Hi, our schools keep asking for something that drives. I want a tracked robot as a building kit for children from ten. They peg it together in class, program it, and it follows 20 mm black tape on the floor. Afterwards they take it apart and build other things, so it has to fit the construction kit we already sell: holes at 10 mm pitch, 7 mm bore with an 8 mm mouth, and cross axles 6.8 mm across with 1.9 mm arms. It should look like a bit of a beast.

The brain is the micro:bit V2 that schools already own (52 x 42 mm, 11.65 mm thick over all, edge connector at 1.27 mm pitch). Children must reach its two buttons and plug in USB (plug 10.6 x 8.5 mm) with the robot complete. Supply is 9 V from ordinary throwaway cells, good for 90 minutes of driving. I want at least 0.25 m/s and turns on the spot on vinyl. They will shove it along by hand and hold the tracks still, and that mustn't break it or burn anyone. Leave room for another motor and a few sensors. Built up, it goes in a storage tray: 285 x 185 x 140 mm and 700 g at most, cells included. It's sold as a toy, so EN IEC 62115 applies.

Plan on 20,000 kits a year at a factory cost of about 30 euros, without micro:bit and cells. We're injection moulders of toys. Our mould bases take four side slides at most, and those only run square to the mould's sides. I can spare about fifteen minutes of bench work per kit.

The designer's answer:

## What a turn on the spot asks

Driving straight is easy; turning on the spot sets the drive. I assume 630 g, or 6.2 N. A soft band carries the weight mainly under its wheels, 110 mm apart. With friction of 0.9, the turning resistance is 0.9 x 6.2 x 0.055 = 0.31 N m. Tracks 140 mm apart then pull 2.2 N each. At a band radius of 31.3 mm that is 0.07 N m per driven wheel.

A speed of 0.25 m/s needs 76 rpm at the wheel. A shove must turn the motors backward without breaking teeth.

## Main choices

| Question | Chosen | Rejected, and why |
|---|---|---|
| Cells | six AA, 138 g | A 9 V block of about 0.5 Ah lasts 0.8 h at 0.65 A. Six C cells of about 65 g bring the robot to 880 g. |
| Motor position | lengthwise, with an angle drive | Across, motor and three gear stages take 46 mm with walls. Even at 185 mm overall there are 111 mm between the side frames. Two units in line and two 7 mm gear hubs leave about 5 mm, and the centre frame needs 30. |
| Reduction | planetary, mitre and spur gears | A single-start worm of this ratio locks when the robot is shoved. |
| Track | one elastic loop | Separate links at this pitch mean 128 pieces to join per kit. |

## From motor to floor

Each track has a size 130 brushed motor: 9 V, 9 ohm, 12,500 rpm free. Three planetary stages with 12-tooth suns and 30-tooth rings give 3.5³ = 42.9. An equal mitre pair turns the drive sideways. A 20-tooth gear then drives a 40-tooth gear on the rear axle, for 85.75 in all.

I take 63 % as the efficiency. The turn needs 0.07 / (85.75 x 0.63) = 1.3 mN m from the motor, at about 0.25 A. On these cells it stalls at about 4.1 mN m, which gives 0.22 N m at the wheel. Without the spur pair the turn would need about 0.45 A, above the motor fuse's 0.3 A hold current. At two thirds of free speed the wheel turns at 97 rpm and the robot runs at 0.32 m/s.

To keep to 30 euros, every bearing that we mould is plain, with 0.2 mm play on the diameter. Nylon runs on acetal in each mesh of the planetary stages, the mitre pair and the spur pair. The rear axle runs in the side frame and the centre frame. At the front axle the centre frame has an upright hole, so that axle runs in the side frame and a pegged bracket.

## Tracks that stay on

The wheel has 60 teeth on a ring 11 mm wide. The track's inner ridges drop into every second gap, and two rows of guide teeth flank the ring. The loop is moulded about 1.5 % short and stretched over the wheels, so it needs no tensioner. Four slides form its lugs and windows. Each window runs the way that its slide leaves.

## A frame on the kit's grid

Two side frames of 150 x 50 x 10 mm stand either side of a 150 x 30 mm centre frame. Three identical 110 mm rods tie them together. Two stacks of short rods lift the control box over the motors. Frame and rods take 170 mm of length. The beak adds 59 and the tail 26.

Pegs measure 7.1 mm over three crush ribs in 7.0 mm holes. Each side is held to ±0.045 mm, so the fit is 0.01 to 0.19 mm tight. The yellow beak panel hangs on two pegs 20 mm apart, since on one only friction would stop it turning.

## Cells, board and plugs

The cells lie across a box of 100 x 70 mm, with the carrier board above them and the micro:bit under a snap lid. Two sprung tabs reach its buttons, and a notch 12.8 mm wide takes the USB plug. A lug above each plus contact keeps a reversed cell off it.

There are eight round ports: four for motors, two of them spare, and four for sensors. A header takes the two line sensors. All ports share one key, but a plug in the wrong row closes no circuit.

A shove at 1 m/s spins the motors at about 26,000 rpm, which can generate up to 19 V. A suppressor diode clamps the rail. Each motor has its own resettable fuse lying against its can.

The grey motor leads arch forward from the deck to the modules. The sensor leads drop behind the box and run under the frame. Cable ties inside the modules and the closing sensor shells take the pull.

## Pieces and how they are made

| Pieces | Material | Process and what it asks |
|---|---|---|
| Frames, rods, bracket | ABS | moulded; drafted both ways from the parting plane |
| Bent rods | ABS | moulded; 45° end sockets drilled and reamed, since slides run square |
| Pegs, cross axles | acetal | moulded |
| Wheels | ABS | moulded; drawn along the axle |
| Tracks | TPE | moulded round a toothed core, then stretched off |
| Planets, output gear, red gear | PA6 | moulded |
| Other gears, carriers, end plate | acetal | moulded |
| Module and sensor shells, box shell | clear ABS | moulded; less apt than PC to craze at pegs, screws and grease |
| Lid | PC | moulded; it has the sprung tabs |
| Box base, battery cover, slider | ABS | moulded; hook slots by one slide |
| Beak, fenders, tail | ABS | moulded; slides only for holes across the draw |
| Motor plugs | PVC | moulded over their sockets |
| Boards | FR4 | etched, placed, soldered |

Bought: motors, contacts, headers, sockets, switch, the boards' electronic components, reflex sensors, capacitors, fuses, ties, leads, screws, retaining washer and insert.

## Bench first, classroom after

The bench builds the motor modules, sensors and control box. End plate and ring gear form a cup on the motor, so planets and carriers stack upright before the shells close.

In class, children peg the stacks, sensors and modules to the centre frame. They add axles, gears, side frames and rods, then wheels, tracks, fenders, tail and beak. The box goes on near the end and the leads last. For new cells, a screwdriver reaches the captive cover screw from below, through the centre frame's opening.

## Check against the brief

- **Size:** met. 255 x 164 mm, and about 125 mm high over the motor leads, in a tray of 285 x 185 x 140 mm.
- **Mass:** met by estimate, 630 g against 700 g; to be weighed.
- **Speed:** met by calculation on fresh cells, 0.32 m/s against 0.25; to be tested on weak ones.
- **Turn on the spot:** met by calculation for short turns, 0.07 N m needed against 0.22 at stall. Long turns may trip the fuse: with the can 25 K warmer it holds about 0.24 A, not 0.3, and the motor takes 0.25. A fuse with a higher hold current must be chosen with the cut-off below, and tested.
- **Supply:** met, 6 x 1.5 V = 9 V.
- **90 minutes:** to be tested. Two motors at 0.25 A plus 0.15 A for the electronics draw 0.65 A. At about 1.5 Ah that gives 2.3 h.
- **Tape:** to be tested in classroom light. The sensors sit 46 mm apart, so each centre is 13 mm outside a centred tape. They look from 5.7 mm above the floor.
- **Kit fit:** met in size: 7 mm holes with 8 mm mouths at 10 mm pitch, axles 6.8 mm across with 1.9 mm arms; the pegs' grip at the loose end of the band is to be tested, and their release at the tight end.
- **Micro:bit and buttons:** met; about 53 x 14 mm under the lid for 52 x 11.65 mm, tabs 0.35 mm above the buttons.
- **USB with the robot complete:** to be tested. The notch takes the plug, but the beak stands only about 40 mm ahead of it, so a long plug may not go in; the beak must then move forward, into the tray's spare 30 mm.
- **Spare motor and sensors:** met, with two motor ports and four sensor ports free.
- **Shoving:** to be tested, once the tooth loads and the suppressor diode's heat are worked out.
- **Held tracks:** not met yet, and to be tested. A stalled motor draws about 0.7 A against a 0.6 A trip. With weak cells the fuse must rely on the can's heat. I estimate up to 72 °C on the module's outside, which is hot to touch. Before release, the robot must be made to switch off a stalled motor before the module gets that hot, whatever the program does. Still to be worked out are what the cut-off senses, the motor's current or the can's heat, and the value at which it acts: it must let the 0.25 A of a turn pass.
- **EN IEC 62115:** to be tested. The cover has its captive screw. The heating tests must wait for the cut-off.
- **Tooling limit:** met, four slides at most, all square.
- **Fifteen minutes at the bench:** to be timed, with the bent rods' four sockets to drill and ream.
- **30 euros:** not costed; to be priced at 20,000 kits a year. Plain bearings, moulded gears, one-piece tracks, shared rods and wheels, and no encoders serve it. Against it stand 39 different mouldings.

Two more weak spots stay open. At the loose end of its band a peg is only 0.01 mm tight; if it slips, the ribs must grow. The motor pinion relies on a press fit of 0.03 to 0.09 mm, whose hold at stall after creep has to be worked out. The model still lacks the cut-off for a stalled motor.

design.py (build123d, millimetres) builds the pieces and their assembly, and ends with product, the parts list, where each made piece names the folder of its shop programs. Its other words: bodies: what moves as one, the first standing still; joins: how the copies of a body hold; joints: a tree, each at 0 in the pose drawn; stops: copies that meet at the end of a range; couples: gears, screws, belts and cables; rolls: how it runs on the floor; cables: drawn only; order: each copy with the way it comes from, and how far; show: about six seconds of the product at work; along: threaded on before the wire is fixed; yearly: how many are made in a year; spec: the ratings, loads, sizes and flows of such a product; drives: what moves each axis; tolerances: datums, sizes and fits that matter, by piece. Part 1 of 3:

FILE: design.py
"""Tracked robot from a snap-together classroom kit: pegged frame, two rubber tracks, control box, beak, fenders and tail."""

from functools import cache
from math import acos, atan, atan2, cos, degrees, pi, radians, sin, sqrt, tan

from build123d import *


UP = (Align.CENTER, Align.CENTER, Align.MIN)
DOWN = (Align.CENTER, Align.CENTER, Align.MAX)
BOTH = (-1, 1)  # left (-y) and right (+y)

# The kit's standard: holes, pegs and cross axles
GRID = 10
HALF = GRID / 2
DRAFT, FINE_DRAFT = 1, 0.6
BORE = 7
MOUTH, MOUTH_DEEP, MOUTH_DRAFT = 8, 1, 3
LAND_L, LAND_TO, CROSS_LAND = 2.8, 6.4, 2.2  # the straight parts of the holes
SOCKET_DEEP = 7.8
GRIP, SLIP, FIT_BAND = 0.1, 0.1, 0.045  # across a fit: its crush ribs are this much too tight, the rest this much loose, each side held to plus or minus this
PEG_RIBS, PEG_RELIEF = 3, 0.4  # the relief's arc is this far off centre
CROSS_RIB_W, CROSS_RIB_L = 0.7, 1.4  # a gear or wheel slides along its axle with about 30 N
SHAFT_GRIP = 0.04  # of the end plate on its motor, and of contacts on their pins
PINION_GRIP, PINION_BAND = 0.06, 0.032  # this fit alone passes the motor's torque, so its bore is held to plus or minus this
PEG_BORE = 5
PEG_COLLAR, PEG_COLLAR_L = 7.8, 1.8
LONG_PEG, SHORT_PEG = 15, 9.8
LEAD_IN, PEG_LEAD = 0.4, 20  # a chamfer, and the angle of a peg's nose
POCKET, POCKET_DEEP = [(-1.7, 4), (0, 2), (1.7, 4)], 3.5  # the three-cornered pockets between two holes
AXLE_D, AXLE_ARM = 6.8, 1.9
SHORT_AXLE, LONG_AXLE, FRONT_AXLE = 30, 60, 34
AXLE_HEAD, AXLE_HEAD_T = 8.4, 1.2
END_PLAY = 0.3

# Chassis
AXLE_Z = 35
FRAME_CELLS, FRAME_ROWS, CENTRE_ROWS = 15, 5, 3
FRAME_L, FRAME_Y = FRAME_CELLS * GRID, 50
FRAME_Z = AXLE_Z + (FRAME_ROWS - 1) * HALF
TOP_Z = AXLE_Z + (FRAME_ROWS - 1) * GRID
ROD_X = FRAME_L / 2 + HALF
CROSS_ROD_CELLS, STACK_ROD_CELLS = 11, 3
STACK_X = (-20, 40)  # two stacks of short rods carry the box
BRACKET_CELLS, BRACKET_T, BRACKET_EYE, BRACKET_EYE_T = 3, 7.5, 9.4, 9  # the second bearing of each front axle
BENT_R, BENT_ANGLE, BENT_LEG, BENT_Y = 18, 45, 2, 20
BENT_EYE, BENT_WALL, BENT_END_WALL = 5, 1.2, 4
DRILL_POINT = 118
BENT_X = -ROD_X - GRID - BENT_R

# Wheels and tracks
FRONT_X, REAR_X, TRACK_Y = -60, 50, 70
WHEELBASE = REAR_X - FRONT_X
FRONT_TURN, REAR_TURN = 36, 12
BARREL_D, BARREL_L, WHEEL_WALL = 49.5, 24, 1.6
WHEEL_TEETH, WHEEL_TIP_R, WHEEL_ROOT_R, WHEEL_RING_W = 60, 30.5, 28.4, 11
WHEEL_TOOTH_TOP, WHEEL_TOOTH_FOOT = 1, 2.2
SPOKES, SPOKE_HUB_W, SPOKE_RIM_W, SPOKE_R = 5, 8.6, 10.7, 19.5
FINS, FIN_T, FIN_R = 10, 1.2, 27.1
HUB_D, HUB_DISC_R, HUB_FACE = 10, 8.5, -1.5
HUB_GRIP = HUB_FACE - 2  # the middle of the ribs in the wheel's cross hole
TRACK_PULL, TRACK_SPAN = 0.7, WHEELBASE - 1  # the loop is moulded smaller in radius, and shorter, than its wheels, which stretch it by 1.5 %
TRACK_W, BAND_R, BAND_T = 20, WHEEL_TIP_R - TRACK_PULL, 1.7
LUGS_ROUND, LUGS_STRAIGHT = 15, 17
LUG_FOOT, LUG_TOP, LUG_TOP_W = 3, 1, 16
LUG_H = AXLE_Z - BAND_R - BAND_T
GUIDE_FOOT, GUIDE_TOP, GUIDE_W, GUIDE_H = 4.6, 1, 4, 3.6
BUTTRESS_FOOT, BUTTRESS_TOP, BUTTRESS_W = 2.2, 0.8, 1.3  # the rib on the outside of each guide tooth
RIDGE_FOOT, RIDGE_TOP, RIDGE_W, RIDGE_H = 1.6, 0.8, 10, 1.2
TRACK_WINDOW, WINDOW_DRAFT = (2.6, 4.5), 3
GAP_SKEWS = 2 * ([0] * LUGS_STRAIGHT + [(180 * (k + 0.5) / LUGS_ROUND + 45) % 90 - 45 for k in range(LUGS_ROUND)])  # each window runs the way that its slide leaves
TRACK_SEAMS, SEAM_GROOVE = (7, 28, 50), 0.4
BAR_FOOT, BAR_TOP, BAR_W, BAR_H = 2, 1.4, 17, 2.6

# Final drive: a red 20-tooth gear on the module turns a blue 40-tooth gear on the rear axle
SPUR_MODULE, RED_TEETH, BLUE_TEETH = 1, 20, 40
SPUR_W, SPUR_HUB_L, SPUR_WEB, SPUR_BACKLASH = 4, 7, 1.8, 0.2
SPUR_Y = FRAME_Y - HALF - 0.5 - SPUR_HUB_L / 2
MODULE_Z = AXLE_Z + GRID
MODULE_X = REAR_X - sqrt((SPUR_MODULE * (RED_TEETH + BLUE_TEETH) / 2) ** 2 - GRID**2)

# Motor module: x along the motor from the output's axis, y up, z across. Its gears and plain bearings are greased
MODULE_W, MODULE_WALL, MODULE_CHAMFER = 22, 1.5, 4
MODULE_Y = CENTRE_ROWS * HALF + MODULE_W / 2
MODULE_PEG_X = (-50, 30)
MODULE_NOSE, MODULE_FRONT, MODULE_REAR = -55 - MODULE_X, -45 - MODULE_X, 40 - MODULE_X
MODULE_TOP, MODULE_STEP, MODULE_BOTTOM = 12, -5, -15
MODULE_SCREWS = [(-59.8, -5), (11.4, 3.5)]
MODULE_LEAD, LEAD_D, LEAD_BUSH = (-56, 3), 3, 2.8
CABLE_TIE_BUNDLE = LEAD_D  # a tie round each motor lead, inside the module, takes its pull
CABLE_TIE_W = 2.5  # strap width
CABLE_TIE_T = 1  # strap thickness
CABLE_TIE_HEAD_L = 5  # head length, along the strap
CABLE_TIE_HEAD_W = 4.7  # width over all, across the head or its screw eye
CABLE_TIE_HEAD_H = 3.6  # head height, outward from the bundle
CABLE_TIE_HOLE = 0  # screw hole in the eye, 0 without one
CABLE_TIE_EYE_T = 0  # thickness of the eye, 0 without one
FUSE_D, FUSE_T, FUSE_PITCH, FUSE_LEG, FUSE_BACK = 7.4, 3, 5.1, 0.5, 17.3  # radial resettable fuse; it lies against the can, this far behind the motor's face
FUSE_REST, FUSE_RELIEF, FUSE_RELIEF_REACH = 23, 0.5, 7  # a tripped fuse is hot: it rests on its legs, this far behind the motor's face, and the wall is set back under it
RIB, BULKHEAD = 1.2, 1.2
SEAT_PLAY = 0.05
DC_MOTOR_D = 20.1  # can diameter
DC_MOTOR_FLATS = [15.1]  # thickness over the can's flats; none if it is round
DC_MOTOR_BODY = 25  # length of the can and its end cap
DC_MOTOR_CAP = 5  # length of the end cap
DC_MOTOR_TABS = 3  # length of the terminals behind it
DC_MOTOR_SHAFT = 2  # shaft diameter, round
DC_MOTOR_SHAFT_L = 9  # shaft's end from the front
DC_MOTOR_BOSS = 6.1  # boss round the shaft, diameter
DC_MOTOR_BOSS_H = 1.6  # boss height
DC_MOTOR_SCREWS = []  # threads in the front from the middle, along x; none if it is clamped
DC_MOTOR_THREAD = 0  # their thread
DC_MOTOR_VENTS = []  # cooling windows in the can, height; none if closed
MOTOR_TAB_R, MOTOR_TAB_W = DC_MOTOR_D * 0.33, DC_MOTOR_D * 0.1
FUSE_Y, FUSE_REACH = -(DC_MOTOR_D + FUSE_T) / 2, DC_MOTOR_BODY + DC_MOTOR_TABS / 2 - FUSE_BACK
MOTOR_RIBS = (4, 12.4)  # behind the motor's face
FINE_MODULE, SUN_TEETH, PLANET_TEETH, RING_TEETH, PLANETS = 0.5, 12, 9, 30, 3
FINE_ANGLE, FINE_ADDENDUM, FINE_DEDENDUM, FINE_BACKLASH = 25, 0.85, 1.15, 0.08
ORBIT_R = FINE_MODULE * (SUN_TEETH + PLANET_TEETH) / 2
PLANET_W, PLANET_PIN, CARRIER_T, CARRIER_D, GAP = 3, 1.7, 1.5, 13.8, 0.2
PINION_GATE, PLANET_GATE, DIMPLE_D, DIMPLE_DEEP = 1.7, 1.4, 1.1, 0.4  # the gates lie in dimples, so that their stubs don't rub
RUN_PLAY = 0.2  # on the diameter of every plain bearing
THRUST_GAP, MITRE_PLAY = 0.05, 0.3  # each mitre gear is in mesh this far from the face that takes its thrust; its end play lies on the other side
STAGE = PLANET_W + CARRIER_T + 2 * GAP
RING_D, RING_LUG_W, RING_LUG_R = 18.4, 3, 12
PLATE_D, PLATE_T, PLATE_HUB, PLATE_FLAT, TOOTH_LEAD = 16.7, 1, 8.6, 0.6, 0.3  # the gate lies on the flat
BEVEL_MODULE, BEVEL_TEETH, BEVEL_HEEL, BEVEL_TOE, BEVEL_D = 1, 14, 8, 5.2, 15.2  # heel and toe from the apex
BEVEL_ADDENDUM, BEVEL_DEDENDUM, BEVEL_CORE = 0.95, 1.2, 6
JOURNAL_L, FLANGE_D, FLANGE_T = 3.3, 16.8, 0.9
OUTPUT_D, OUTPUT_WAIST = 8.8, 9.8
CARRIER_FACE = -BEVEL_HEEL - JOURNAL_L - FLANGE_T
STAGE_X = [CARRIER_FACE - GAP - PLANET_W - k * STAGE for k in (2, 1, 0)]  # motor side of each stage's planets
RING_X, RING_END = STAGE_X[0] - GAP - PLATE_T, CARRIER_FACE - THRUST_GAP
MOTOR_X = RING_X - BULKHEAD
STAGE_RATIO = 1 + RING_TEETH / SUN_TEETH
RATIO = STAGE_RATIO**3 * BLUE_TEETH / RED_TEETH

# Thread-forming screws of 2.2 and their bosses
SCREW_D, SCREW_HEAD, SCREW_HEAD_H = 2.2, 4.2, 1.8
PILOT, CLEAR, BOSS_D, WELL_D = 1.7, 2.5, 4.4, 4.7
SCREW_L, LONG_SCREW_L = 9.5, 13
MODULE_SCREW_Z, SPIGOT_H = 3.5, 1.5

# Control box: x and y from its middle, z from the lower edge of its base
BOX_X, BOX_Z = 15, 70.5
BOX_L, BOX_W, BOX_R, BOX_WALL = 100, 70, 5, 1.5
SEAM_Z, BAY_Z = 15.8, 14.7
SHELL_L, SHELL_W = 99.7, 69.7
SCALLOP_X, SCALLOP_R, WIDE_SCALLOP_X, WIDE_SCALLOP_L = (-35, -15, 5), 5, 30, 19
NOSE_W, NOSE_OUT, NOSE_Z, REAR_PAD = 30, 1.5, 10, 1
PRY_X, PRY_NOTCH, SHELL_BLEND = (-25, -5, 15), (5.5, 0.5, 0.8), 0.6  # length, depth and height of the notches above the seam
SLOT_Y, HOOK_SLOT, UPPER_SLOT = 23, (5, 7, 1.8), (11.5, 5, 1.2)  # height of the middle, width, height
COVER_T, KEEL_DEEP, KEEL_CHAMFER = 1.5, 10.5, 4.5
COVER_FRONT, COVER_REAR, COVER_W = -48.3, 49.3, 68.6
HOOK_W, HOOK_T, HOOK_IN = 6.4, 1.2, 0.7
CELL_D, CELL_L, CELL_PITCH, CELLS = 14.3, 50.3, 14.7, 6  # IEC LR6 (AA)
CELL_X = [-39.2 + k * CELL_PITCH for k in range(CELLS)]
CELL_Z, BAY_Y, CELL_RIB_Z = BAY_Z / 2, 27.3, 1
CRADLE_Y, CRADLE_Z, CRADLE_R = 13, 10.4, 7.4
CONTACT_T, CONTACT_H, CONTACT_W, CONTACT_DOME = 0.4, 11.5, 11, 0.5
CONTACT_STOP, CONTACT_LANCE = 0.8, 0.25  # stops stand this proud of the rib between the contacts; a lance bites the rib's back
CELL_OFFSET = BAY_Y - CONTACT_T - CONTACT_DOME - CELL_L / 2
GUARD, GUARD_Z = (3, 1.5), 12.8  # the lug over each plus contact, which keeps a reversed cell off it
COVER_SCREW, INSERT_D, INSERT_L, INSERT_BOSS = (44.9, 0), 3, 4, 5.6
COVER_SCREW_D, COVER_SCREW_L, COVER_WAIST, COVER_THREAD = 2, 10, 1.4, 3.6  # captive M2 screw, to EN IEC 62115
KEEPER_BORE, KEEPER_D, KEEPER_T = 1.6, 4.3, 0.5  # its retaining washer, pressed into the cover
COVER_SEAT = INSERT_L - COVER_SCREW_L
FRONT_SCREW, BOARD_SCREW = (-19, 31.1), (3, 30)
REAR_SCREW, REAR_WELL_D, REAR_SCREW_Z = (44, 18), 7, 25
BATTERY_WIRE_X, BATTERY_PAD_X, BATTERY_WIRE_Y, WIRE_D = (-43, 37), (-11, 37), 30.8, 1.3  # minus, plus
BOARD_Z, BOARD_T = 18, 1.6
BOARD_TOP = BOARD_Z + BOARD_T
BOARD_FRONT, BOARD_REAR, BOARD_W, BOARD_R = -15, 47.5, 66, 3
LEDGE_Z, SHOULDER_Z, DECK_Z = 24.5, 30.5, 29
RAMP_X, SHOULDER_X, DECK_X, CHEVRON_X = -26, -13, -4, 5
PORT_X, PORT_Y, PORT_D, PORT_KEY = (15, 30), (-22.5, -7.5, 7.5, 22.5), 9.4, 2.2
KEY_R, KEY_W, KEYWAY_R = 5.9, 1.7, 6.3  # the plug's key, and its way below the deck
DECK_SLOT = (5, 1.2, 0.6)  # between the two rows of ports
PORTS = [(x, y) for x in PORT_X for y in PORT_Y]
USED_PORTS = PORTS[-2:]
PIN_PITCH, PIN, PIN_OUT, PIN_TAIL = 2.54, 0.64, 6, 3  # 2.54 mm pin headers
PIN_HOLE, SWITCH_HOLE, SWITCH_LEG_HOLE, WIRE_HOLE, LOCK_HOLE = 1, 0.9, 1.5, 1.4, 1.3
PORT_FLOOR = BOARD_TOP + PIN_PITCH
HEADER_AT, HEADER_PINS = (41.5, -1.3), 8
CORNER_SOCKET = (44.5, 29.5)
LID_W, LID_REAR, LID_WALL, LID_PLAY = 55.6, -4.5, 1.2, 0.2
LID_EDGE_Z, LID_RIDGE_Z, LID_FRONT_Z, LID_SIDE_Z, SHELF_X = 30.7, 32, 18, 20.6, -7
LID_SLIT, LID_GROOVE, LID_CHAMFER, BUTTON_GAP = 1, 0.2, 0.6, 0.35
LID_BAND = [(-6.3, -22), (-6.3, 22)]  # a groove along its rear edge
LID_TAB_Y = LID_W / 2 - LID_WALL - LID_SLIT / 2 - 0.2
LID_TAB = [(-15.5, LID_TAB_Y), (-38, LID_TAB_Y), (-33.5, 14.3), (-20.5, 14.3)]  # a sprung button, hinged on a groove along its rear edge
LID_EDGE = [(-BOX_L, LID_FRONT_Z), (-48.4, LID_FRONT_Z), (-48, LID_SIDE_Z), (RAMP_X, LID_SIDE_Z), (SHOULDER_X + 3, DECK_Z)]  # lower edge of its walls
BARB_X, BARB_L, BARB, BARB_RISE, BARB_RELEASE = -31, 6, 0.6, 1.3, 30  # the lid lifts off with about 12 N
USB_W, USB_FLOOR, USB_TOP, USB_R = 12.8, 16.8, 26, 1.2  # for the largest Micro-USB B plug, 10.6 x 8.5 over its grip
MICROBIT_L, MICROBIT_W, MICROBIT_X, MICROBIT_Z = 42, 51.6, -26, 22.6  # micro:bit V2, 1.6 thick and 11.65 over all
BUTTON_Y, BUTTON_H = 20, 4.55
JST_Y, JST_W, JST_H, JST_WAY = -19, 8, 5.5, 9.4  # its battery socket, and the way for that through the shell's sill
EDGE_X, EDGE_L, EDGE_W, EDGE_H, EDGE_DEEP, EDGE_PITCH = -7, 10, 56, 6.6, 7, 1.27  # micro:bit edge socket
LOCK_D, EDGE_LOCKS = 1, [(x, way * 26.9) for x in (-3, 3) for way in BOTH]  # its pins, soldered through the board, take the push of card and USB plug
SWITCH_AT, SWITCH_L, SWITCH_W, SWITCH_H = (22.5, 30.6), 8.6, 4.4, 4.5
SWITCH_LEVER, SWITCH_TRAVEL, SWITCH_PINS, SWITCH_LEG = (2, 1.5, 5), 2, (-2, 0, 2), 4.1
SLIDER, SLIDER_Y = (8, 5, 3.6), BOX_W / 2 + 0.1
PLUG_D, PLUG_TOP_D, PLUG_H = 10.4, 9.6, 17.5
PLUG_NOTCH, PLUG_NOTCH_Z, PLUG_PIP, PLUG_PIP_R = 1.3, 6.75, 1.2, 3.1
PLUG_SOCKET_H, SENSOR_PLUG_H, SENSOR_PLUG_RIB = 8.5, 16.5, (0.8, 1.2, 6)

# Line sensor: x from its middle, y and z as the right one stands on the robot
SENSOR_X, SENSOR_L, SENSOR_WALL = -50, 30, 1.5
SENSOR_IN, SENSOR_HEAD, SENSOR_OUT = 1, 11, 43
SENSOR_FLOOR, SENSOR_SEAM, SENSOR_TOP = 5, 14, 24.5
SENSOR_SCREWS = [(0, 7.5), (0, 36)]
SENSOR_BOARD, SENSOR_BOARD_R = (26, 38), 1
SENSOR_Y = (SENSOR_IN + SENSOR_OUT) / 2
REFLEX_Y, REFLEX, REFLEX_H, REFLEX_STAND = 23, (10.2, 5.8), 7, 2  # TCRT5000L, which reads from 0.2 to 15 mm
REFLEX_LEGS, REFLEX_EYES, REFLEX_HOLE = (5.5, 2.54), 3.5, 1
REFLEX_CLIPS, REFLEX_CLIP_HOLE, REFLEX_KEY = 3.8, 2.5, (4.65, -2.45)  # the holes of the TCRT5000's footprint for its two clips and its key
SENSOR_LEAD_Y, SENSOR_LEAD_Z, LEAD_PINCH = 30, 17.5, 1  # case and foot close on the wires to this gap
SENSOR_PAD_X = -6
SENSOR_PADS = [(SENSOR_PAD_X, SENSOR_LEAD_Y - k * PIN_PITCH) for k in (-1, 0, 1)]  # signal, plus, ground

# Beak: x up the slope from the red peg, y across, z along the holes from the ends of the bent rods
PANEL_T, PANEL_BOSS, PANEL_CORNER = 1.8, 10, 2
YELLOW_NOSE, YELLOW_BROW = [(-45, 0, 22), (15, 0, 29), (15, 5, 29)], [(15, 0, 29), (65, 0, 20.5), (15, 5, 29)]
YELLOW_CHEEK, YELLOW_HORN = [(-45, 5.5, 22), (15, 6.5, 29), (18, 18, 19)], [(15, 6.5, 29), (18, 18, 19), (59, 35, 21.5)]
YELLOW_FACETS = [[YELLOW_NOSE, YELLOW_BROW, YELLOW_CHEEK], [YELLOW_NOSE, YELLOW_BROW, YELLOW_HORN]]
YELLOW_OUTLINE = [(-45.5, 6.2), (-12, 11.5), (18.5, 18.5), (61.5, 38.5), (65.5, 33.5), (65.5, 27.5), (58, 22), (46, 11)]
YELLOW_WINDOWS = [
    [(13.5, 8.5), (15.5, 15.5), (10.5, 14.5), (8, 10.5), (-16, 8.5), (-15.5, 7.2)],
    [(18.5, 10.8), (23, 13.5), (24, 16), (38, 24), (37.5, 25.3), (20.2, 17)],
    [(24.5, 9), (42, 12), (46, 16), (30, 13.5), (24.5, 10)],
    [(36, 16.8), (49.5, 19), (55.5, 24.5), (53.5, 26.5), (47, 22), (42, 21.3), (35.5, 17.8)],
]
YELLOW_NOSE_HOLES, YELLOW_BROW_HOLES, YELLOW_HORN_HOLE = (-40, -30, -20), (20, 30, 40), (60, 30)
YELLOW_NOSE_Z, YELLOW_BROW_Z, YELLOW_HORN_Z, BEAK_SEAM = 19, 19.5, 17, 18  # undersides of the bosses
YELLOW_HOLES = [*[(x, 0, YELLOW_NOSE_Z) for x in YELLOW_NOSE_HOLES], *[(x, 0, YELLOW_BROW_Z) for x in YELLOW_BROW_HOLES],
                *[(YELLOW_HORN_HOLE[0], way * YELLOW_HORN_HOLE[1], YELLOW_HORN_Z) for way in BOTH]]
GREEN_TIP, GREEN_NOSE = [(-53.5, 0, 1.5), (-26, 0, 6.5), (-26, 5, 6.5)], [(-26, 0, 6.5), (-4, 0, 17), (-4, 5, 17)]
GREEN_CROWN, GREEN_CHEEK = [(-4, 0, 17), (35, 0, 12.5), (-4, 5, 17)], [(-22.5, 25, 1.5), (11, 35, 1.5), (0, 20, 12.5)]
GREEN_LIP = [(-53.5, 6, 1.5), (-34, 17, 2), (-34, 11.5, 5)]
GREEN_FACETS = [[GREEN_TIP, GREEN_CROWN, GREEN_CHEEK, GREEN_LIP], [GREEN_NOSE, GREEN_CROWN, GREEN_CHEEK]]
GREEN_OUTLINE = [(-53.5, 8.5), (-34, 16), (-22, 25), (11, 35), (28, 31), (35, 12.5)]
GREEN_WINDOWS = [
    [(9, 17.5), (17, 21), (10.5, 29.5), (0, 26.8), (2, 21)],
    [(-3, 17.5), (-3, 22.5), (-7, 24.2), (-12, 22.8)],
    [(-7, 9), (-7.5, 13.5), (-17.5, 20.5), (-23.5, 16), (-10, 9)],
    [(-24.5, 7.5), (-28.5, 11), (-47.5, 6), (-42, 2.5), (-36, 6)],
    [(23, 18), (30, 19), (26.5, 25.5), (22, 23)],
]
GREEN_VEE = [(-33, 0.5), (-22, 4.5), (-13, 2.5)]
GREEN_TIP_HOLE, GREEN_REAR_HOLE, GREEN_PROUD = -40, 20, 1.2
GREEN_TIP_Z, GREEN_REAR_Z, GREEN_PEG_Z = 0, 3, 10  # undersides of the bosses
BROW_PEG_X, BROW_PEG_FOOT = YELLOW_BROW_HOLES[0], 13.3  # a second peg keeps the yellow panel from turning; its boss starts within the green sheet
GREEN_HOLES = [(GREEN_TIP_HOLE, 0, GREEN_TIP_Z), *[(x, way * BENT_Y, z) for x, z in ((0, 0), (GREEN_REAR_HOLE, GREEN_REAR_Z)) for way in BOTH]]
BEAK_X = BENT_X + (BENT_R - BENT_LEG) * cos(radians(BENT_ANGLE))
BEAK_Z = AXLE_Z + (BENT_R + BENT_LEG) * sin(radians(BENT_ANGLE))

# Fenders, the right ones: x and z from the peg, y outward from the frame's inner face
FENDER_PEG_X, TAB_IN, TAB_OUT, TAB_X = 50, -4.5, -PEG_COLLAR_L / 2, (-6, 13)
LONG_ARCH_R, LONG_ARCH_TOP = 50, (6, 8.8)
LONG_OUTLINE = [(-6, -4.5), (13, -4.5), (12, 2.5), (38, 8), (50, 31.5), (49.5, 35.5), (24.5, 36.5), (17.5, 33), (2.5, 20), (-10, 6.5)]
LONG_WINDOW = [(7, 11.5), (17.5, 12), (26, 19), (36.5, 21), (37.5, 23), (19.5, 25.5)]
LONG_HOLES = [(27.5, 30.5), (37.5, 30.5)]
SHORT_ROOF = [(-17, 4.3), (9, 9.4), (48, -4.8)]
SHORT_OUTLINE = [(-6, -4.5), (13, -4.5), (8, 7), (-18.5, 35), (-22.5, 36.5), (-45.5, 35.5), (-44.5, 31), (-22, 8)]
SHORT_WINDOW = [(-11, 12), (-3, 11), (-14, 23), (-28, 21), (-27, 19.5), (-18, 18)]
SHORT_HOLES = [(-32, 29), (-22, 29)]
FENDER_BOSS_Z = -1.3  # 3 above the lugs of the fitted track
STOP_Y, LONG_STOP, SHORT_STOP = 3.6, (-8, 13.5), (-14.5, 8.5)  # a rib that lies over the frame's top, so that the fender can't turn on its peg

# Tail: x back from the rear rod, z from the rod's middle
TAIL_OUTLINE = [(0, 54.5), (10.5, 52), (17.5, 45), (19, 14), (26, 5)]
TAIL_WINDOW = [(-1, 27), (12, 27), (11, 43), (-1, 45.5)]
TAIL_HOLES, TAIL_BOSS_H, TAIL_T = [(13, -20), (13, 20), (20, 0)], 7, 2


# ---------------------------------------------------------------- shapes that many pieces share

def lean(height, angle=DRAFT):
    """What a drafted wall gives up over this height."""
    return height * tan(radians(angle))


def polygon(points, mode=Mode.ADD):
    """A face through the points, whichever way round they run."""
    turns = sum(a[0] * b[1] - b[0] * a[1] for a, b in zip(points, points[1:] + points[:1]))
    return Polygon(*(points if turns > 0 else points[::-1]), align=None, mode=mode)


def mirrored(points):
    return [(x, -y) for x, y in points[::-1]]


def post(d, foot, tip, draft=DRAFT):
    """A drafted post along z that is d across at its tip."""
    radii = (d / 2 + lean(abs(tip - foot), draft), d / 2)
    with BuildPart() as part:
        with Locations((0, 0, min(foot, tip))):
            Cone(*(radii if tip > foot else radii[::-1]), abs(tip - foot), align=UP)
    return part.part


def pin(d, start, end):
    with BuildPart() as part:
        with Locations((0, 0, min(start, end))):
            Cylinder(d / 2, abs(end - start), align=UP)
    return part.part


def pilot(mouth, bottom):
    """The drafted hole that a screw forms its thread in."""
    return post(PILOT - lean(abs(mouth - bottom), FINE_DRAFT), mouth, bottom, FINE_DRAFT)


def slab(length, width, foot, tip, radius=0.0, draft=DRAFT):
    """A drafted block along z that is length x width at its foot."""
    with BuildPart() as part:
        with BuildSketch(Plane.XY.offset(foot)):
            RectangleRounded(length, width, radius) if radius else Rectangle(length, width)
        extrude(amount=tip - foot, taper=draft)
    return part.part


def drafted(points, foot, tip, draft=FINE_DRAFT, round_beyond=None):
    """An outline that narrows from its foot to its tip; with a negative draft it widens. Corners beyond this y, on either side, are rounded."""
    with BuildPart() as part:
        with BuildSketch(Plane.XY.offset(foot)) as outline:
            polygon(points)
            if round_beyond:
                fillet(outline.vertices().filter_by(lambda corner: abs(corner.Y) > round_beyond), PANEL_CORNER)
        extrude(amount=tip - foot, taper=draft)
    return part.part


def prism(points, plane=Plane.XY, reach=60):
    """An outline drawn out to both sides of its plane."""
    with BuildPart() as part:
        with BuildSketch(plane):
            polygon(points)
        extrude(amount=reach, both=True)
    return part.part


@cache
def kit_socket(deep=SOCKET_DEEP):
    """The kit's hole, into the face at z = 0: a mouth, a drafted lead, and a straight land that grips."""
    r, mouth, flare, end = BORE / 2, MOUTH / 2, lean(MOUTH_DEEP, MOUTH_DRAFT), min(deep, LAND_TO)
    wall = [(mouth + flare, MOUTH_DEEP), (mouth - flare, -MOUTH_DEEP), (r + lean(end - LAND_L - MOUTH_DEEP), -MOUTH_DEEP), (r, LAND_L - end), (r, -end)]
    if deep > LAND_TO:
        wall.append((r - lean(deep - LAND_TO), -deep))
    with BuildPart() as hole:
        with BuildSketch(Plane.XZ):
            polygon([(0, MOUTH_DEEP), *wall, (0, -deep)])
        revolve(axis=Axis.Z)
    return hole.part


@cache
def kit_hole():
    """The kit's through hole about z = 0."""
    with BuildPart() as hole:
        with Locations((0, 0, HALF)):
            add(kit_socket(HALF))
        mirror(about=Plane.XY)
    return hole.part


@cache
def panel_hole(mouth=MOUTH_DEEP):
    """The kit's hole in a panel, up from the underside of its boss at z = 0: a mouth, a land that grips, and a wide bore above the tip of a short peg."""
    with BuildPart() as hole:
        if mouth:
            add(post(MOUTH - 2 * lean(mouth, MOUTH_DRAFT), -mouth, mouth, MOUTH_DRAFT))
        add(pin(BORE, -MOUTH_DEEP, mouth + LAND_L))
        add(post(BORE, SHORT_PEG / 2, mouth + LAND_L))
        add(post(MOUTH, 2 * GRID + HALF, SHORT_PEG / 2))
    return hole.part


@cache
def kit_pockets():
    """The four pockets between two holes of a rod that runs along x."""
    with BuildPart() as pockets:
        add(drafted(POCKET, HALF, HALF - POCKET_DEEP))
        mirror(about=Plane.XY)
        mirror(about=Plane.XZ)
    return pockets.part


def cross(more=0.0):
    """The section of the kit's axle, larger by this much."""
    with BuildSketch() as section:
        Rectangle(GRID, AXLE_ARM + more)
        Rectangle(AXLE_ARM + more, GRID)
        Circle((AXLE_D + more) / 2, mode=Mode.INTERSECT)
    return section.sketch


@cache
def cross_hole():
    """It opens out toward both ends; about z = 0 a crush rib grips the tip of each of the axle's arms."""
    with BuildPart() as hole:
        extrude(cross(SLIP), amount=CROSS_LAND)
        extrude(hole.faces().sort_by(Axis.Z)[-1], amount=GRID + 1, taper=-FINE_DRAFT)
        with BuildSketch():
            with PolarLocations(AXLE_D / 2, 4):
                Rectangle(1, CROSS_RIB_W)
            Circle((AXLE_D - GRIP) / 2, mode=Mode.SUBTRACT)
        extrude(amount=CROSS_RIB_L / 2, mode=Mode.SUBTRACT)
        mirror(about=Plane.XY)
    return hole.part


def involute(angle):
    return tan(angle) - angle


def polar(r, angle):
    return r * cos(angle), r * sin(angle)


def half_tooth(r, pitch_r, thick, pressure):
    """Half the angle that an involute tooth takes up at radius r; radial inside the base circle."""
    base_r = pitch_r * cos(radians(pressure))
    return thick / (2 * pitch_r) + involute(radians(pressure)) - involute(acos(min(1, base_r / r)))


def toothed(teeth, root, flank):
    """A wheel's outline, one tooth on +x. flank: (radius, half angle) at its foot, middle and tip."""
    rise, fall = ([polar(r, way * a) for r, a in flank] for way in BOTH)
    with BuildSketch() as tooth:
        with BuildLine():
            ThreePointArc(*rise)
            Line(rise[2], fall[2])
            ThreePointArc(*fall[::-1])
            Polyline(fall[0], polar(0.9 * root, flank[0][1]), polar(0.9 * root, -flank[0][1]), rise[0])
        make_face()
    with BuildSketch() as outline:
        Circle(root)
        with PolarLocations(0, teeth):
            add(tooth.sketch)
    return outline.sketch


@cache
def spur(module, teeth, pressure, addendum, dedendum, backlash):
    pitch_r = module * teeth / 2
    root, tip = pitch_r - dedendum * module, pitch_r + addendum * module
    start = max(root, pitch_r * cos(radians(pressure)))
    thick = (pi * module - backlash) / 2
    return toothed(teeth, root, [(r, half_tooth(r, pitch_r, thick, pressure)) for r in (start, (start + tip) / 2, tip)])


def fine_gear(teeth):
    return spur(FINE_MODULE, teeth, FINE_ANGLE, FINE_ADDENDUM, FINE_DEDENDUM, FINE_BACKLASH)


@cache
def bevel_teeth():
    """Straight mitre teeth of 20 degrees, pointing up to their apex at the origin."""
    cone = BEVEL_MODULE * BEVEL_TEETH / sqrt(2)  # cone distance, and the pitch radius on the back cone
    thick = (pi * BEVEL_MODULE - SPUR_BACKLASH) / 2
    base = cone * (cos(radians(20)) - 1) / BEVEL_MODULE  # where the involute starts, in modules from the pitch cone
    with BuildPart() as teeth:
        for depth in (BEVEL_HEEL, BEVEL_TOE):
            radius = lambda h: depth * tan(pi / 4 + atan(h * BEVEL_MODULE / cone))
            flank = [(radius(h), sqrt(2) * half_tooth(cone + h * BEVEL_MODULE, cone, thick, 20)) for h in (base, 0, BEVEL_ADDENDUM)]
            with BuildSketch(Plane.XY.offset(-depth)):
                add(toothed(BEVEL_TEETH, radius(-BEVEL_DEDENDUM), flank))
        loft(ruled=True)
        add(pin(BEVEL_D, -BEVEL_HEEL - 1, 0), mode=Mode.INTERSECT)
    return teeth.part


# ---------------------------------------------------------------- frames, rods, pegs and axles

def cells(count):
    """Middles of a row of grid cells."""
    return [(k - (count - 1) / 2) * GRID for k in range(count)]


def between(places):
    return [(a + b) / 2 for a, b in zip(places, places[1:])]


def facing(at, way):
    return Plane(origin=at, z_dir=way).location


def make_rod(count):
    with BuildPart() as rod:
        with BuildSketch():
            Rectangle(count * GRID, GRID)
        extrude(amount=HALF, both=True, taper=FINE_DRAFT)
        with Locations(*[(x, 0) for x in cells(count)]):
            add(kit_hole(), mode=Mode.SUBTRACT)
        with Locations(*[(x, 0) for x in between(cells(count))]):
            add(kit_pockets(), mode=Mode.SUBTRACT)
    return rod.part


def make_cross_rod():
    return make_rod(CROSS_ROD_CELLS)


def make_stack_rod():
    return make_rod(STACK_ROD_CELLS)


def make_axle_bracket():
    """A thin rod, its full face on the side frame; the front axle runs in its eye, and the axle's head on the eye's face"""
    with BuildPart() as bracket:
        add(make_rod(BRACKET_CELLS))
        split(bisect_by=Plane.XY.offset(HALF - BRACKET_T), keep=Keep.TOP)
        with Locations((cells(BRACKET_CELLS)[0], 0)):
            add(post(BRACKET_EYE, 0, HALF - BRACKET_EYE_T))
            add(kit_hole(), mode=Mode.SUBTRACT)
    return bracket.part


def open_frame(rows):
    """A drafted frame one cell wide all round."""
    with BuildPart() as frame:
        with BuildSketch():
            Rectangle(FRAME_L, rows * GRID)
        extrude(amount=HALF, both=True, taper=FINE_DRAFT)
        with BuildSketch():
            Rectangle(FRAME_L - 2 * GRID, (rows - 2) * GRID)
        extrude(amount=HALF + 1, both=True, taper=-FINE_DRAFT, mode=Mode.SUBTRACT)
    return frame.part


def make_side_frame():
    """5 x 15 frame: two sockets in its front end, two studs on its rear end."""
    xs, ys = cells(FRAME_CELLS), cells(FRAME_ROWS)
    rails = (ys[0], ys[-1])
    with BuildPart() as frame:
        add(open_frame(FRAME_ROWS))
        with Locations(*[(x, y) for x in xs[1:] for y in rails], *[(x, y) for x in (xs[0], xs[-1]) for y in ys[1:-1]]):
            add(kit_hole(), mode=Mode.SUBTRACT)
        with Locations(*[(x, y) for x in between(xs[1:]) for y in rails]):
            add(kit_pockets(), mode=Mode.SUBTRACT)
        with Locations(*[Location((x, y, 0), 90) for x in (xs[0], xs[-1]) for y in between(ys[1:-1])]):
            add(kit_pockets(), mode=Mode.SUBTRACT)
        with Locations(*[facing((-FRAME_L / 2, y, 0), (-1, 0, 0)) for y in rails]):
            add(kit_socket(), mode=Mode.SUBTRACT)
        with Locations(*[facing((FRAME_L / 2, y, 0), (1, 0, 0)) for y in rails]):
            add(peg_end(LONG_PEG / 2, -0.5))
    return frame.part


def make_centre_frame():
    """3 x 15 frame with upright and sideways holes in turn; its end blocks are one with it"""
    xs = cells(FRAME_CELLS)
    with BuildPart() as frame:
        add(open_frame(CENTRE_ROWS))
        with Locations(*[(x, y * GRID) for x in xs[1:-1:2] for y in BOTH], (xs[0], 0), (xs[-1], 0)):
            add(kit_hole(), mode=Mode.SUBTRACT)
        with Locations(*[facing((x, y * (GRID + HALF), 0), (0, y, 0)) for x in xs[2:-2:2] for y in BOTH]):
            add(kit_socket(GRID + 1), mode=Mode.SUBTRACT)
        with Locations(*[facing((x * FRAME_L / 2, y * GRID, 0), (x, 0, 0)) for x in BOTH for y in BOTH]):
            add(kit_socket(), mode=Mode.SUBTRACT)
    return frame.part


def bent_end(way):
    """The middle of one end face of the bent rod, and the way it looks."""
    a = radians(BENT_ANGLE)
    out = Vector(-sin(a), way * cos(a))
    return Vector(BENT_R * cos(a), way * BENT_R * sin(a)) + out * BENT_LEG, out


def bent_bar(wall=0.0):
    """One half of the bent rod's outside, or with a wall the room in it, open to the back."""
    side, slope, (end, out) = HALF - wall, lean(HALF, FINE_DRAFT), bent_end(1)
    corners = [(side + 2 * slope, -HALF), (side, side)] if wall else [(side - slope, -HALF), (side, 0), (side - slope, HALF)]
    with BuildPart() as bar:
        with BuildSketch(Plane.XZ) as section:
            with Locations((BENT_R, 0)):
                polygon(corners + [(-x, z) for x, z in corners[::-1]])
        revolve(axis=Axis.Z, revolution_arc=BENT_ANGLE)
        extrude(section.sketch.rotate(Axis.Z, BENT_ANGLE), amount=BENT_LEG, dir=out)
        for way in BOTH:
            split(bisect_by=Plane(origin=end, z_dir=out + (0, 0, way * lean(1, FINE_DRAFT))), keep=Keep.BOTTOM)
    return bar.part


def bent_pockets():
    """They core out the two arms from one side."""
    end, out = bent_end(1)
    with BuildPart() as pockets:
        add(bent_bar(BENT_WALL))
        split(bisect_by=Plane(origin=(0, HALF, 0), z_dir=(0, 1, -lean(1))), keep=Keep.TOP)
        split(bisect_by=Plane(origin=end - out * BENT_END_WALL, z_dir=out + (0, 0, lean(1))), keep=Keep.BOTTOM)
        mirror(about=Plane.XZ)
    return pockets.part


def bent_blank():
    """The bent rod as moulded: a quarter circle with a socket and an eye through its middle."""
    with BuildPart() as rod:
        add(bent_bar())
        mirror(about=Plane.XZ)
        add(bent_pockets(), mode=Mode.SUBTRACT)
        with Locations(facing((BENT_R + HALF, 0, 0), (1, 0, 0))):
            add(kit_socket(), mode=Mode.SUBTRACT)
            add(pin(BENT_EYE, 0, -GRID - 1), mode=Mode.SUBTRACT)
    return rod.part


def make_bent_rod():
    """The slanted sockets in its two ends are drilled and reamed"""
    deep, point = BENT_END_WALL + 0.5, (MOUTH - BORE) / 2 / tan(radians(DRILL_POINT / 2))
    with BuildPart() as socket:
        with BuildSketch(Plane.XZ):
            polygon([(0, 1), (MOUTH / 2, 1), (MOUTH / 2, -MOUTH_DEEP), (BORE / 2, -MOUTH_DEEP - point), (BORE / 2, -deep), (0, -deep)])
        revolve(axis=Axis.Z)
    with BuildPart() as rod:
        add(bent_blank())
        with Locations(*[facing(*bent_end(way)) for way in BOTH]):
            add(socket.part, mode=Mode.SUBTRACT)
    return rod.part


def peg_end(tip, foot=0.0):
    """One hollow end of a peg, along z. Only its three ribs grip; between them the thin tube is relieved, and gives."""
    with BuildPart() as end:
        with BuildSketch(Plane.XY.offset(foot)):
            Circle((BORE + GRIP) / 2)
            for k in range(PEG_RIBS):
                with Locations(polar(PEG_RELIEF, 2 * pi * k / PEG_RIBS)):
                    Circle((BORE - SLIP) / 2 + PEG_RELIEF, mode=Mode.INTERSECT)
        extrude(amount=tip - foot)
        add(post(BORE - LEAD_IN, foot, tip, PEG_LEAD), mode=Mode.INTERSECT)
        add(post(PEG_BORE, tip, 0), mode=Mode.SUBTRACT)
    return end.part


def make_peg(length):
    with BuildPart() as peg:
        add(peg_end(length / 2))
        mirror(about=Plane.XY)
        with BuildSketch():
            Circle(PEG_COLLAR / 2)
            Circle(BORE / 2 - LEAD_IN, mode=Mode.SUBTRACT)
        extrude(amount=PEG_COLLAR_L / 2, both=True)
    return peg.part


def make_long_peg():
    return make_peg(LONG_PEG)


def make_short_peg():
    return make_peg(SHORT_PEG)


def make_axle(length):
    """A cross axle along x."""
    with BuildPart() as axle:
        with BuildSketch(Plane.YZ):
            add(cross())
        extrude(amount=length / 2, both=True)
        with BuildPart(mode=Mode.INTERSECT) as rod:
            Cylinder(AXLE_D / 2 + GAP, length, rotation=(0, 90, 0))
            chamfer(rod.edges().filter_by(GeomType.CIRCLE), LEAD_IN + GAP)
    return axle.part


def make_short_axle():
    return make_axle(SHORT_AXLE)


def make_long_axle():
    return make_axle(LONG_AXLE)


def make_front_axle():
    """Its head, at +x, keeps it in its bearings"""
    with BuildPart() as axle:
        add(make_axle(FRONT_AXLE))
        with BuildSketch():
            with Locations((FRONT_AXLE / 2, 0)):
                polygon([(0, 0), (-AXLE_HEAD_T, 0), (lean(AXLE_HEAD / 2) - AXLE_HEAD_T, AXLE_HEAD / 2), (-lean(AXLE_HEAD / 2), AXLE_HEAD / 2)])
        revolve(axis=Axis.X)
    return axle.part


def hub(length):
    """A hub about z = 0, drafted both ways."""
    with BuildPart() as part:
        add(post(HUB_D, 0, length / 2))
        mirror(about=Plane.XY)
    return part.part


def gear_rim(teeth):
    """The diameter inside a spur gear's rim."""
    return SPUR_MODULE * (teeth - 6)


def make_gear(teeth, windows):
    with BuildPart() as gear:
        extrude(spur(SPUR_MODULE, teeth, 20, 1, 1.25, SPUR_BACKLASH), amount=SPUR_W / 2, both=True)
        for way in BOTH:
            add(pin(gear_rim(teeth), way * SPUR_WEB / 2, way * SPUR_W), mode=Mode.SUBTRACT)
        add(hub(SPUR_HUB_L))
        if windows:
            with PolarLocations(GRID + 1, windows):
                Cylinder(BORE / 2, SPUR_W, mode=Mode.SUBTRACT)
        add(cross_hole(), mode=Mode.SUBTRACT)
    return gear.part


def make_red_gear():
    return make_gear(RED_TEETH, 0)


def make_blue_gear():
    return make_gear(BLUE_TEETH, 4)


# ---------------------------------------------------------------- wheels and tracks

def wheel_cone(drop):
    """All that lies behind the cone of the spokes, or this far behind it."""
    top, reach = BARREL_L / 2, BARREL_D / 2 - WHEEL_WALL / 2
    shift = drop / 2
    with BuildPart() as cone:
        with BuildSketch(Plane.XZ):
            polygon([(0, -BARREL_L), (reach, -BARREL_L), (reach, top - drop), (SPOKE_R + shift, top - drop), (HUB_DISC_R + shift, HUB_FACE - drop), (0, HUB_FACE - drop)])
        revolve(axis=Axis.Z)
    return cone.part


def spoke_star():
    """The outline of hub and spokes, drafted toward the wheel's inner side."""
    tip, top = BARREL_D / 2 + 1, BARREL_L / 2
    spoke = [(HUB_DISC_R - 0.5, -SPOKE_HUB_W / 2), (tip, -SPOKE_RIM_W / 2), (tip, SPOKE_RIM_W / 2), (HUB_DISC_R - 0.5, SPOKE_HUB_W / 2)]
    outline = [(Rot(Z=360 * k / SPOKES) * Pos(at)).position for k in range(SPOKES) for at in spoke]
    return drafted([(at.X, at.Y) for at in outline], top + 0.5, HUB_FACE - WHEEL_WALL - 1, MOUTH_DRAFT)


def make_wheel():
    """z outward from the middle of the track."""
    top, barrel_r, rim_r = BARREL_L / 2, BARREL_D / 2, WHEEL_ROOT_R - WHEEL_WALL
    flank = [(WHEEL_ROOT_R - 0.3, WHEEL_TOOTH_FOOT / 2), (WHEEL_TIP_R, WHEEL_TOOTH_TOP / 2)]
    with BuildPart() as spokes:
        add(wheel_cone(0))
        add(wheel_cone(WHEEL_WALL), mode=Mode.SUBTRACT)
        add(spoke_star(), mode=Mode.INTERSECT)
    with BuildPart() as fin:
        with BuildSketch(Plane.XZ):
            with BuildLine():
                Polyline((barrel_r - 0.5, top - 0.5), (barrel_r - 0.5, 0), (FIN_R, 0), (FIN_R, WHEEL_RING_W / 2))
                RadiusArc((FIN_R, WHEEL_RING_W / 2), (barrel_r - 0.5, top - 0.5), -BARREL_L / 3)
            make_face()
        extrude(amount=FIN_T, both=True)
        add(slab(2 * BARREL_D, FIN_T + lean(top), 0, top), mode=Mode.INTERSECT)
    with BuildPart() as wheel:
        add(post(2 * WHEEL_ROOT_R, 0, WHEEL_RING_W / 2))
        with PolarLocations(0, WHEEL_TEETH, 180 / WHEEL_TEETH):
            add(drafted(flank + mirrored(flank), 0, WHEEL_RING_W / 2))
        add(post(2 * rim_r, WHEEL_RING_W, WHEEL_WALL / 2), mode=Mode.SUBTRACT)
        add(post(BARREL_D - 2 * lean(top) + 2 * GAP, 0, top))
        with PolarLocations(0, FINS):
            add(fin.part)
        mirror(about=Plane.XY)
        with Locations((0, 0, -top)):
            Cone(barrel_r - WHEEL_WALL + lean(BARREL_L, 0.5), barrel_r - WHEEL_WALL, BARREL_L, align=UP, mode=Mode.SUBTRACT)
        add(spokes.part)
        add(post(HUB_D, HUB_FACE - 0.5, FRAME_Y + HALF + END_PLAY - TRACK_Y))
        add(pin(MOUTH, HUB_FACE - MOUTH_DEEP, 0), mode=Mode.SUBTRACT)
        with Locations((0, 0, HUB_GRIP)):
            add(cross_hole(), mode=Mode.SUBTRACT)
    return wheel.part


def track_places(shift=0.0):
    """A place on the band's outer face for each pitch: x along the band, y outward."""
    places, r = [], BAND_R + BAND_T
    for half in (Rot(), Rot(Z=180)):
        places += [half * Pos(TRACK_SPAN * ((k + shift) / LUGS_STRAIGHT - 0.5), r) for k in range(LUGS_STRAIGHT)]
        places += [half * Pos(TRACK_SPAN / 2, 0) * Rot(Z=-180 * (k + shift) / LUGS_ROUND) * Pos(0, r) for k in range(LUGS_ROUND)]
    return places


def tread_block(foot, top):
    """A loft between two rectangles across the band, each (y, length along the band, z from, z to)."""
    with BuildPart() as block:
        for y, length, start, end in (foot, top):
            with BuildSketch(Plane.XZ.offset(-y)):
                with Locations((0, (start + end) / 2)):
                    Rectangle(length, abs(end - start))
        loft(ruled=True)
    return block.part


def track_window(skew):
    """A drafted window that opens at the origin and runs this far off square to the band."""
    with BuildPart() as window:
        with BuildSketch(Plane.XZ):
            Rectangle(TRACK_WINDOW[0] * cos(radians(skew)), TRACK_WINDOW[1])
        extrude(amount=2.5 * BAND_T, taper=WINDOW_DRAFT, dir=(0, -1, 0))
        extrude(window.faces().sort_by(Axis.Y)[-1], amount=BAND_T)
    return window.part.rotate(Axis.Z, skew)


def make_track():
    """An endless band as moulded, z across it; it runs straight between its wheels."""
    edge, sunk = TRACK_W / 2, 0.3
    inner, back = sunk - BAND_T, edge - BUTTRESS_W
    pitch = [
        tread_block((-sunk, LUG_FOOT, -edge, edge), (LUG_H, LUG_TOP, -LUG_TOP_W / 2, LUG_TOP_W / 2)),
        tread_block((inner, RIDGE_FOOT, -RIDGE_W / 2, RIDGE_W / 2), (-BAND_T - RIDGE_H, RIDGE_TOP, sunk - RIDGE_W / 2, RIDGE_W / 2 - sunk)),
    ]
    for way in BOTH:
        pitch += [tread_block((inner, GUIDE_FOOT, way * (edge - GUIDE_W), way * back), (-BAND_T - GUIDE_H, GUIDE_TOP, way * (back - GUIDE_TOP / 2), way * back)),
                  tread_block((inner, BUTTRESS_FOOT, way * back, way * edge), (-BAND_T - GUIDE_H, BUTTRESS_TOP, way * back, way * edge))]
    gaps, barred = track_places(0.5), [seam - k for seam in TRACK_SEAMS for k in (1, 2)]
    with BuildPart() as track:
        with BuildSketch():
            SlotCenterToCenter(TRACK_SPAN, 2 * (BAND_R + BAND_T))
            SlotCenterToCenter(TRACK_SPAN, 2 * BAND_R, mode=Mode.SUBTRACT)
        extrude(amount=edge, both=True)
        with Locations(*[gaps[k] for k in TRACK_SEAMS]):
            Box(SEAM_GROOVE, SEAM_GROOVE, 2 * TRACK_W, rotation=(0, 0, 45), mode=Mode.SUBTRACT)
            with Locations((0, 0, -edge), (0, 0, edge)):
                Box(SEAM_GROOVE, 4 * BAND_T, SEAM_GROOVE, rotation=(0, 45, 0), mode=Mode.SUBTRACT)
        add([gap * track_window(skew) for k, (gap, skew) in enumerate(zip(gaps, GAP_SKEWS)) if k not in barred], mode=Mode.SUBTRACT)
        with Locations(*[gaps[k] for k in barred]):
            add(tread_block((-sunk, BAR_FOOT, -BAR_W / 2, BAR_W / 2), (BAR_H, BAR_TOP, sunk - BAR_W / 2, BAR_W / 2 - sunk)))
        with Locations(*track_places()):
            add(pitch)
    return track.part


# ---------------------------------------------------------------- motor module

def module_half(way, wall=0.0):
    """The outside of one half of the module, or with a wall the room in it. way: 1 the left half, -1 the right."""
    nose, front, rear = MODULE_NOSE + wall, MODULE_FRONT + wall, MODULE_REAR - wall
    top, step, bottom, side = MODULE_TOP - wall, MODULE_STEP - wall, MODULE_BOTTOM + wall, MODULE_W / 2 - wall
    corner = MODULE_TOP + MODULE_W / 2 - MODULE_CHAMFER - wall * sqrt(2)
    with BuildPart() as half:
        with BuildSketch():
            polygon([(nose, bottom), (rear, bottom), (rear, top), (front, top), (front, step), (nose, step)])
        extrude(amount=way * side, taper=DRAFT)
        split(bisect_by=Plane(origin=(0, corner, 0), z_dir=(0, 1, way)), keep=Keep.BOTTOM)
    return half.part


def motor_can(more=0.0):
    """The motor's section, its flats toward x."""
    with BuildSketch() as section:
        Circle(DC_MOTOR_D / 2 + more)
        Rectangle(DC_MOTOR_FLATS[0] + 2 * more, 2 * DC_MOTOR_D, mode=Mode.INTERSECT)
    return section.sketch

def on_axis(x):
    """A place on the motor's axis: z toward the output, y up."""
    return Plane(origin=(x, 0, 0), x_dir=(0, 0, -1), z_dir=(1, 0, 0)).location


@cache
def gear_room():
    """What motor, ring gear and last carrier take out of the module's ribs."""
    with BuildPart() as room:
        with BuildSketch(Plane(on_axis(MOTOR_X))):
            add(motor_can(SEAT_PLAY))
        extrude(amount=-DC_MOTOR_BODY - 2 * SEAT_PLAY)
        with Locations(on_axis(0)):
            add(pin(PLATE_HUB + RUN_PLAY, MOTOR_X - 1, RING_X + 1))
            add(pin(RING_D + 2 * SEAT_PLAY, RING_X, CARRIER_FACE + FLANGE_T + MITRE_PLAY))
            add(pin(BEVEL_D + RUN_PLAY, RING_END, 0))
        with Locations(((RING_X + RING_END) / 2, -RING_LUG_R - GAP, 0)):
            Box(RING_END - RING_X, RING_LUG_R, RING_LUG_W + 2 * SEAT_PLAY, align=(Align.CENTER, Align.MIN, Align.CENTER))
    return room.part


def module_sockets(way):
    """The two peg holes and the bearing of the output."""
    side = MODULE_W / 2
    with BuildPart() as sockets:
        with Locations(*[(x - MODULE_X, -GRID, side) for x in MODULE_PEG_X]):
            add(kit_socket(side / 2))
        add(post(OUTPUT_D + RUN_PLAY, side, side - MODULE_WALL, MOUTH_DRAFT))
        if way < 0:
            mirror(about=Plane.XY, mode=Mode.REPLACE)
    return sockets.part


def fuse_relief(way):
    """The air gap in the wall under the fuse, from rib to rib"""
    with BuildPart() as relief:
        with Locations((MOTOR_X - (MOTOR_RIBS[-1] + FUSE_REST) / 2, MODULE_BOTTOM + MODULE_WALL)):
            add(slab(FUSE_REST - MOTOR_RIBS[-1], 2 * FUSE_RELIEF, 0, way * FUSE_RELIEF_REACH))
    return relief.part


def module_shell(way):
    """What both halves share: walls, ribs, bearings and peg tubes."""
    floor = way * (MODULE_W / 2 - MODULE_WALL / 2)
    bearing = JOURNAL_L - MITRE_PLAY - SLIP
    ribs = [*[(MOTOR_X - back, RIB) for back in MOTOR_RIBS], (MOTOR_X + BULKHEAD / 2, BULKHEAD - GAP), ((RING_X + RING_END) / 2, RIB), (-BEVEL_HEEL - SLIP - bearing / 2, bearing)]
    with BuildPart() as inside:
        for x, thick in ribs:
            with Locations((x, 0)):
                add(slab(thick + 2 * lean(abs(floor), FINE_DRAFT), 40, floor, 0, draft=FINE_DRAFT))
        with Locations((MOTOR_X - DC_MOTOR_BODY - RIB / 2 - 2 * SEAT_PLAY, MODULE_BOTTOM / 2)):
            add(slab(RIB, -MODULE_BOTTOM, floor, way * 4.5, draft=FINE_DRAFT))  # behind the motor's end cap, below the lead
        with Locations((MOTOR_X - FUSE_REST, FUSE_Y - FUSE_LEG / 2 - FUSE_T / 2)):
            add(slab(RIB + 2 * lean(abs(floor), FINE_DRAFT), FUSE_T, floor, 0, draft=FINE_DRAFT))  # under the fuse's legs, keeps it against the can
        add(gear_room(), mode=Mode.SUBTRACT)
        with Locations(*[(x - MODULE_X, -GRID) for x in MODULE_PEG_X]):
            add(post(GRID - 0.5, floor, 0))
            add(post(BORE + GAP / 2, 0, way * MODULE_W / 4), mode=Mode.SUBTRACT)
        add(module_half(way, MODULE_WALL / 2), mode=Mode.INTERSECT)
    with BuildPart() as shell:
        add(module_half(way))
        add(module_half(way, MODULE_WALL), mode=Mode.SUBTRACT)
        add(fuse_relief(way), mode=Mode.SUBTRACT)
        add(inside.part)
        add(module_sockets(way), mode=Mode.SUBTRACT)
    return shell.part


def make_module_cover():
    """The left half: screw wells and the lead's hole."""
    side = MODULE_W / 2
    with BuildPart() as cover:
        add(module_shell(1))
        with Locations(*MODULE_SCREWS):
            add(post(WELL_D + 2 * RIB, side - 0.5, 0))
            add(post(WELL_D, side, MODULE_SCREW_Z), mode=Mode.SUBTRACT)
            add(post(BOSS_D + 2 * SEAT_PLAY - 0.15, 0, SPIGOT_H + 0.1, MOUTH_DRAFT), mode=Mode.SUBTRACT)
            add(post(CLEAR, 0, MODULE_SCREW_Z, MOUTH_DRAFT), mode=Mode.SUBTRACT)
        with Locations(MODULE_LEAD):
            add(post(LEAD_D + 2 * RIB, side - 0.5, side - LEAD_BUSH, MOUTH_DRAFT))
            add(post(LEAD_D + 0.1, side, side - LEAD_BUSH, MOUTH_DRAFT), mode=Mode.SUBTRACT)
    return cover.part


def make_module_case():
    """The right half: its screw bosses end in spigots that set the cover."""
    with BuildPart() as case:
        add(module_shell(-1))
        with Locations(*MODULE_SCREWS):
            add(post(BOSS_D + 0.4, 0.5 - MODULE_W / 2, 0))
            add(post(BOSS_D - 0.15, 0, SPIGOT_H, MOUTH_DRAFT))
            add(pilot(SPIGOT_H, MODULE_SCREW_Z - SCREW_L - 1.5), mode=Mode.SUBTRACT)
    return case.part


def make_end_plate():
    """Pressed on the motor's boss and into the ring gear: the three make a cup on the motor, in which the gears are stacked upright"""
    with BuildPart() as plate:
        add(pin(PLATE_D, 0, PLATE_T))
        chamfer(plate.edges().sort_by(Axis.Z)[-1], GAP)
        split(bisect_by=Plane.YZ.offset(PLATE_D / 2 - PLATE_FLAT), keep=Keep.BOTTOM)
        add(post(PLATE_HUB, 0, -BULKHEAD))
        add(pin(DC_MOTOR_BOSS - SHAFT_GRIP, PLATE_T, -BULKHEAD), mode=Mode.SUBTRACT)
        add(post(DC_MOTOR_BOSS - SHAFT_GRIP, -BULKHEAD, TOOTH_LEAD - BULKHEAD, 45), mode=Mode.SUBTRACT)
    return plate.part


def make_ring_gear():
    """Inner teeth for all three stages, with a lead-in at the mouth; a lug keys it in the shells."""
    half, addendum = (RING_END - RING_X) / 2, FINE_ADDENDUM - 0.1
    with BuildPart() as ring:
        add(post(RING_D - 2 * lean(half), 0, half))
        with Locations((0, -RING_LUG_R + 1.75)):
            add(slab(RING_LUG_W, 3.5, 0, half, draft=FINE_DRAFT))
        mirror(about=Plane.XY)
        extrude(spur(FINE_MODULE, RING_TEETH, FINE_ANGLE, FINE_DEDENDUM, addendum, -FINE_BACKLASH), amount=half, both=True, mode=Mode.SUBTRACT)
        add(post(FINE_MODULE * (RING_TEETH - 2 * addendum) - 2 * GAP, half, half - TOOTH_LEAD - GAP, 45), mode=Mode.SUBTRACT)
        add(pin(PLATE_D - GRIP, -half, PLATE_T - half), mode=Mode.SUBTRACT)
    return ring.part


def gate_dimple(x):
    with BuildPart() as dimple:
        with Locations((x, 0)):
            add(post(DIMPLE_D, PLANET_W, PLANET_W - DIMPLE_DEEP, MOUTH_DRAFT))
    return dimple.part


def make_pinion():
    with BuildPart() as pinion:
        extrude(fine_gear(SUN_TEETH), amount=PLANET_W)
        add(pin(DC_MOTOR_SHAFT - PINION_GRIP, 0, PLANET_W), mode=Mode.SUBTRACT)
        add(gate_dimple(PINION_GATE), mode=Mode.SUBTRACT)
    return pinion.part


def make_planet():
    with BuildPart() as planet:
        extrude(fine_gear(PLANET_TEETH), amount=PLANET_W)
        add(post(FINE_MODULE * (PLANET_TEETH + 2 * FINE_ADDENDUM) - 2 * TOOTH_LEAD, PLANET_W, 0, 45), mode=Mode.INTERSECT)  # this end goes in first
        add(pin(PLANET_PIN + RUN_PLAY, 0, PLANET_W), mode=Mode.SUBTRACT)
        add(gate_dimple(PLANET_GATE), mode=Mode.SUBTRACT)
    return planet.part


def pointed_pin(d, foot, tip):
    """It points down, and its chamfer finds the bore."""
    with BuildPart() as part:
        add(pin(d, foot, tip))
        chamfer(part.edges().sort_by(Axis.Z)[0], LEAD_IN)
    return part.part


def make_carrier():
    """Three planet pins below, the next stage's sun above."""
    with BuildPart() as carrier:
        add(pin(CARRIER_D, 0, CARRIER_T))
        with BuildSketch(Plane.XY.offset(CARRIER_T)):
            add(fine_gear(SUN_TEETH))
        extrude(amount=PLANET_W + GAP)
        with PolarLocations(ORBIT_R, PLANETS):
            add(pointed_pin(PLANET_PIN, 0, -PLANET_W))
        add(pin(DC_MOTOR_SHAFT + RUN_PLAY, 0, STAGE), mode=Mode.SUBTRACT)
    return carrier.part
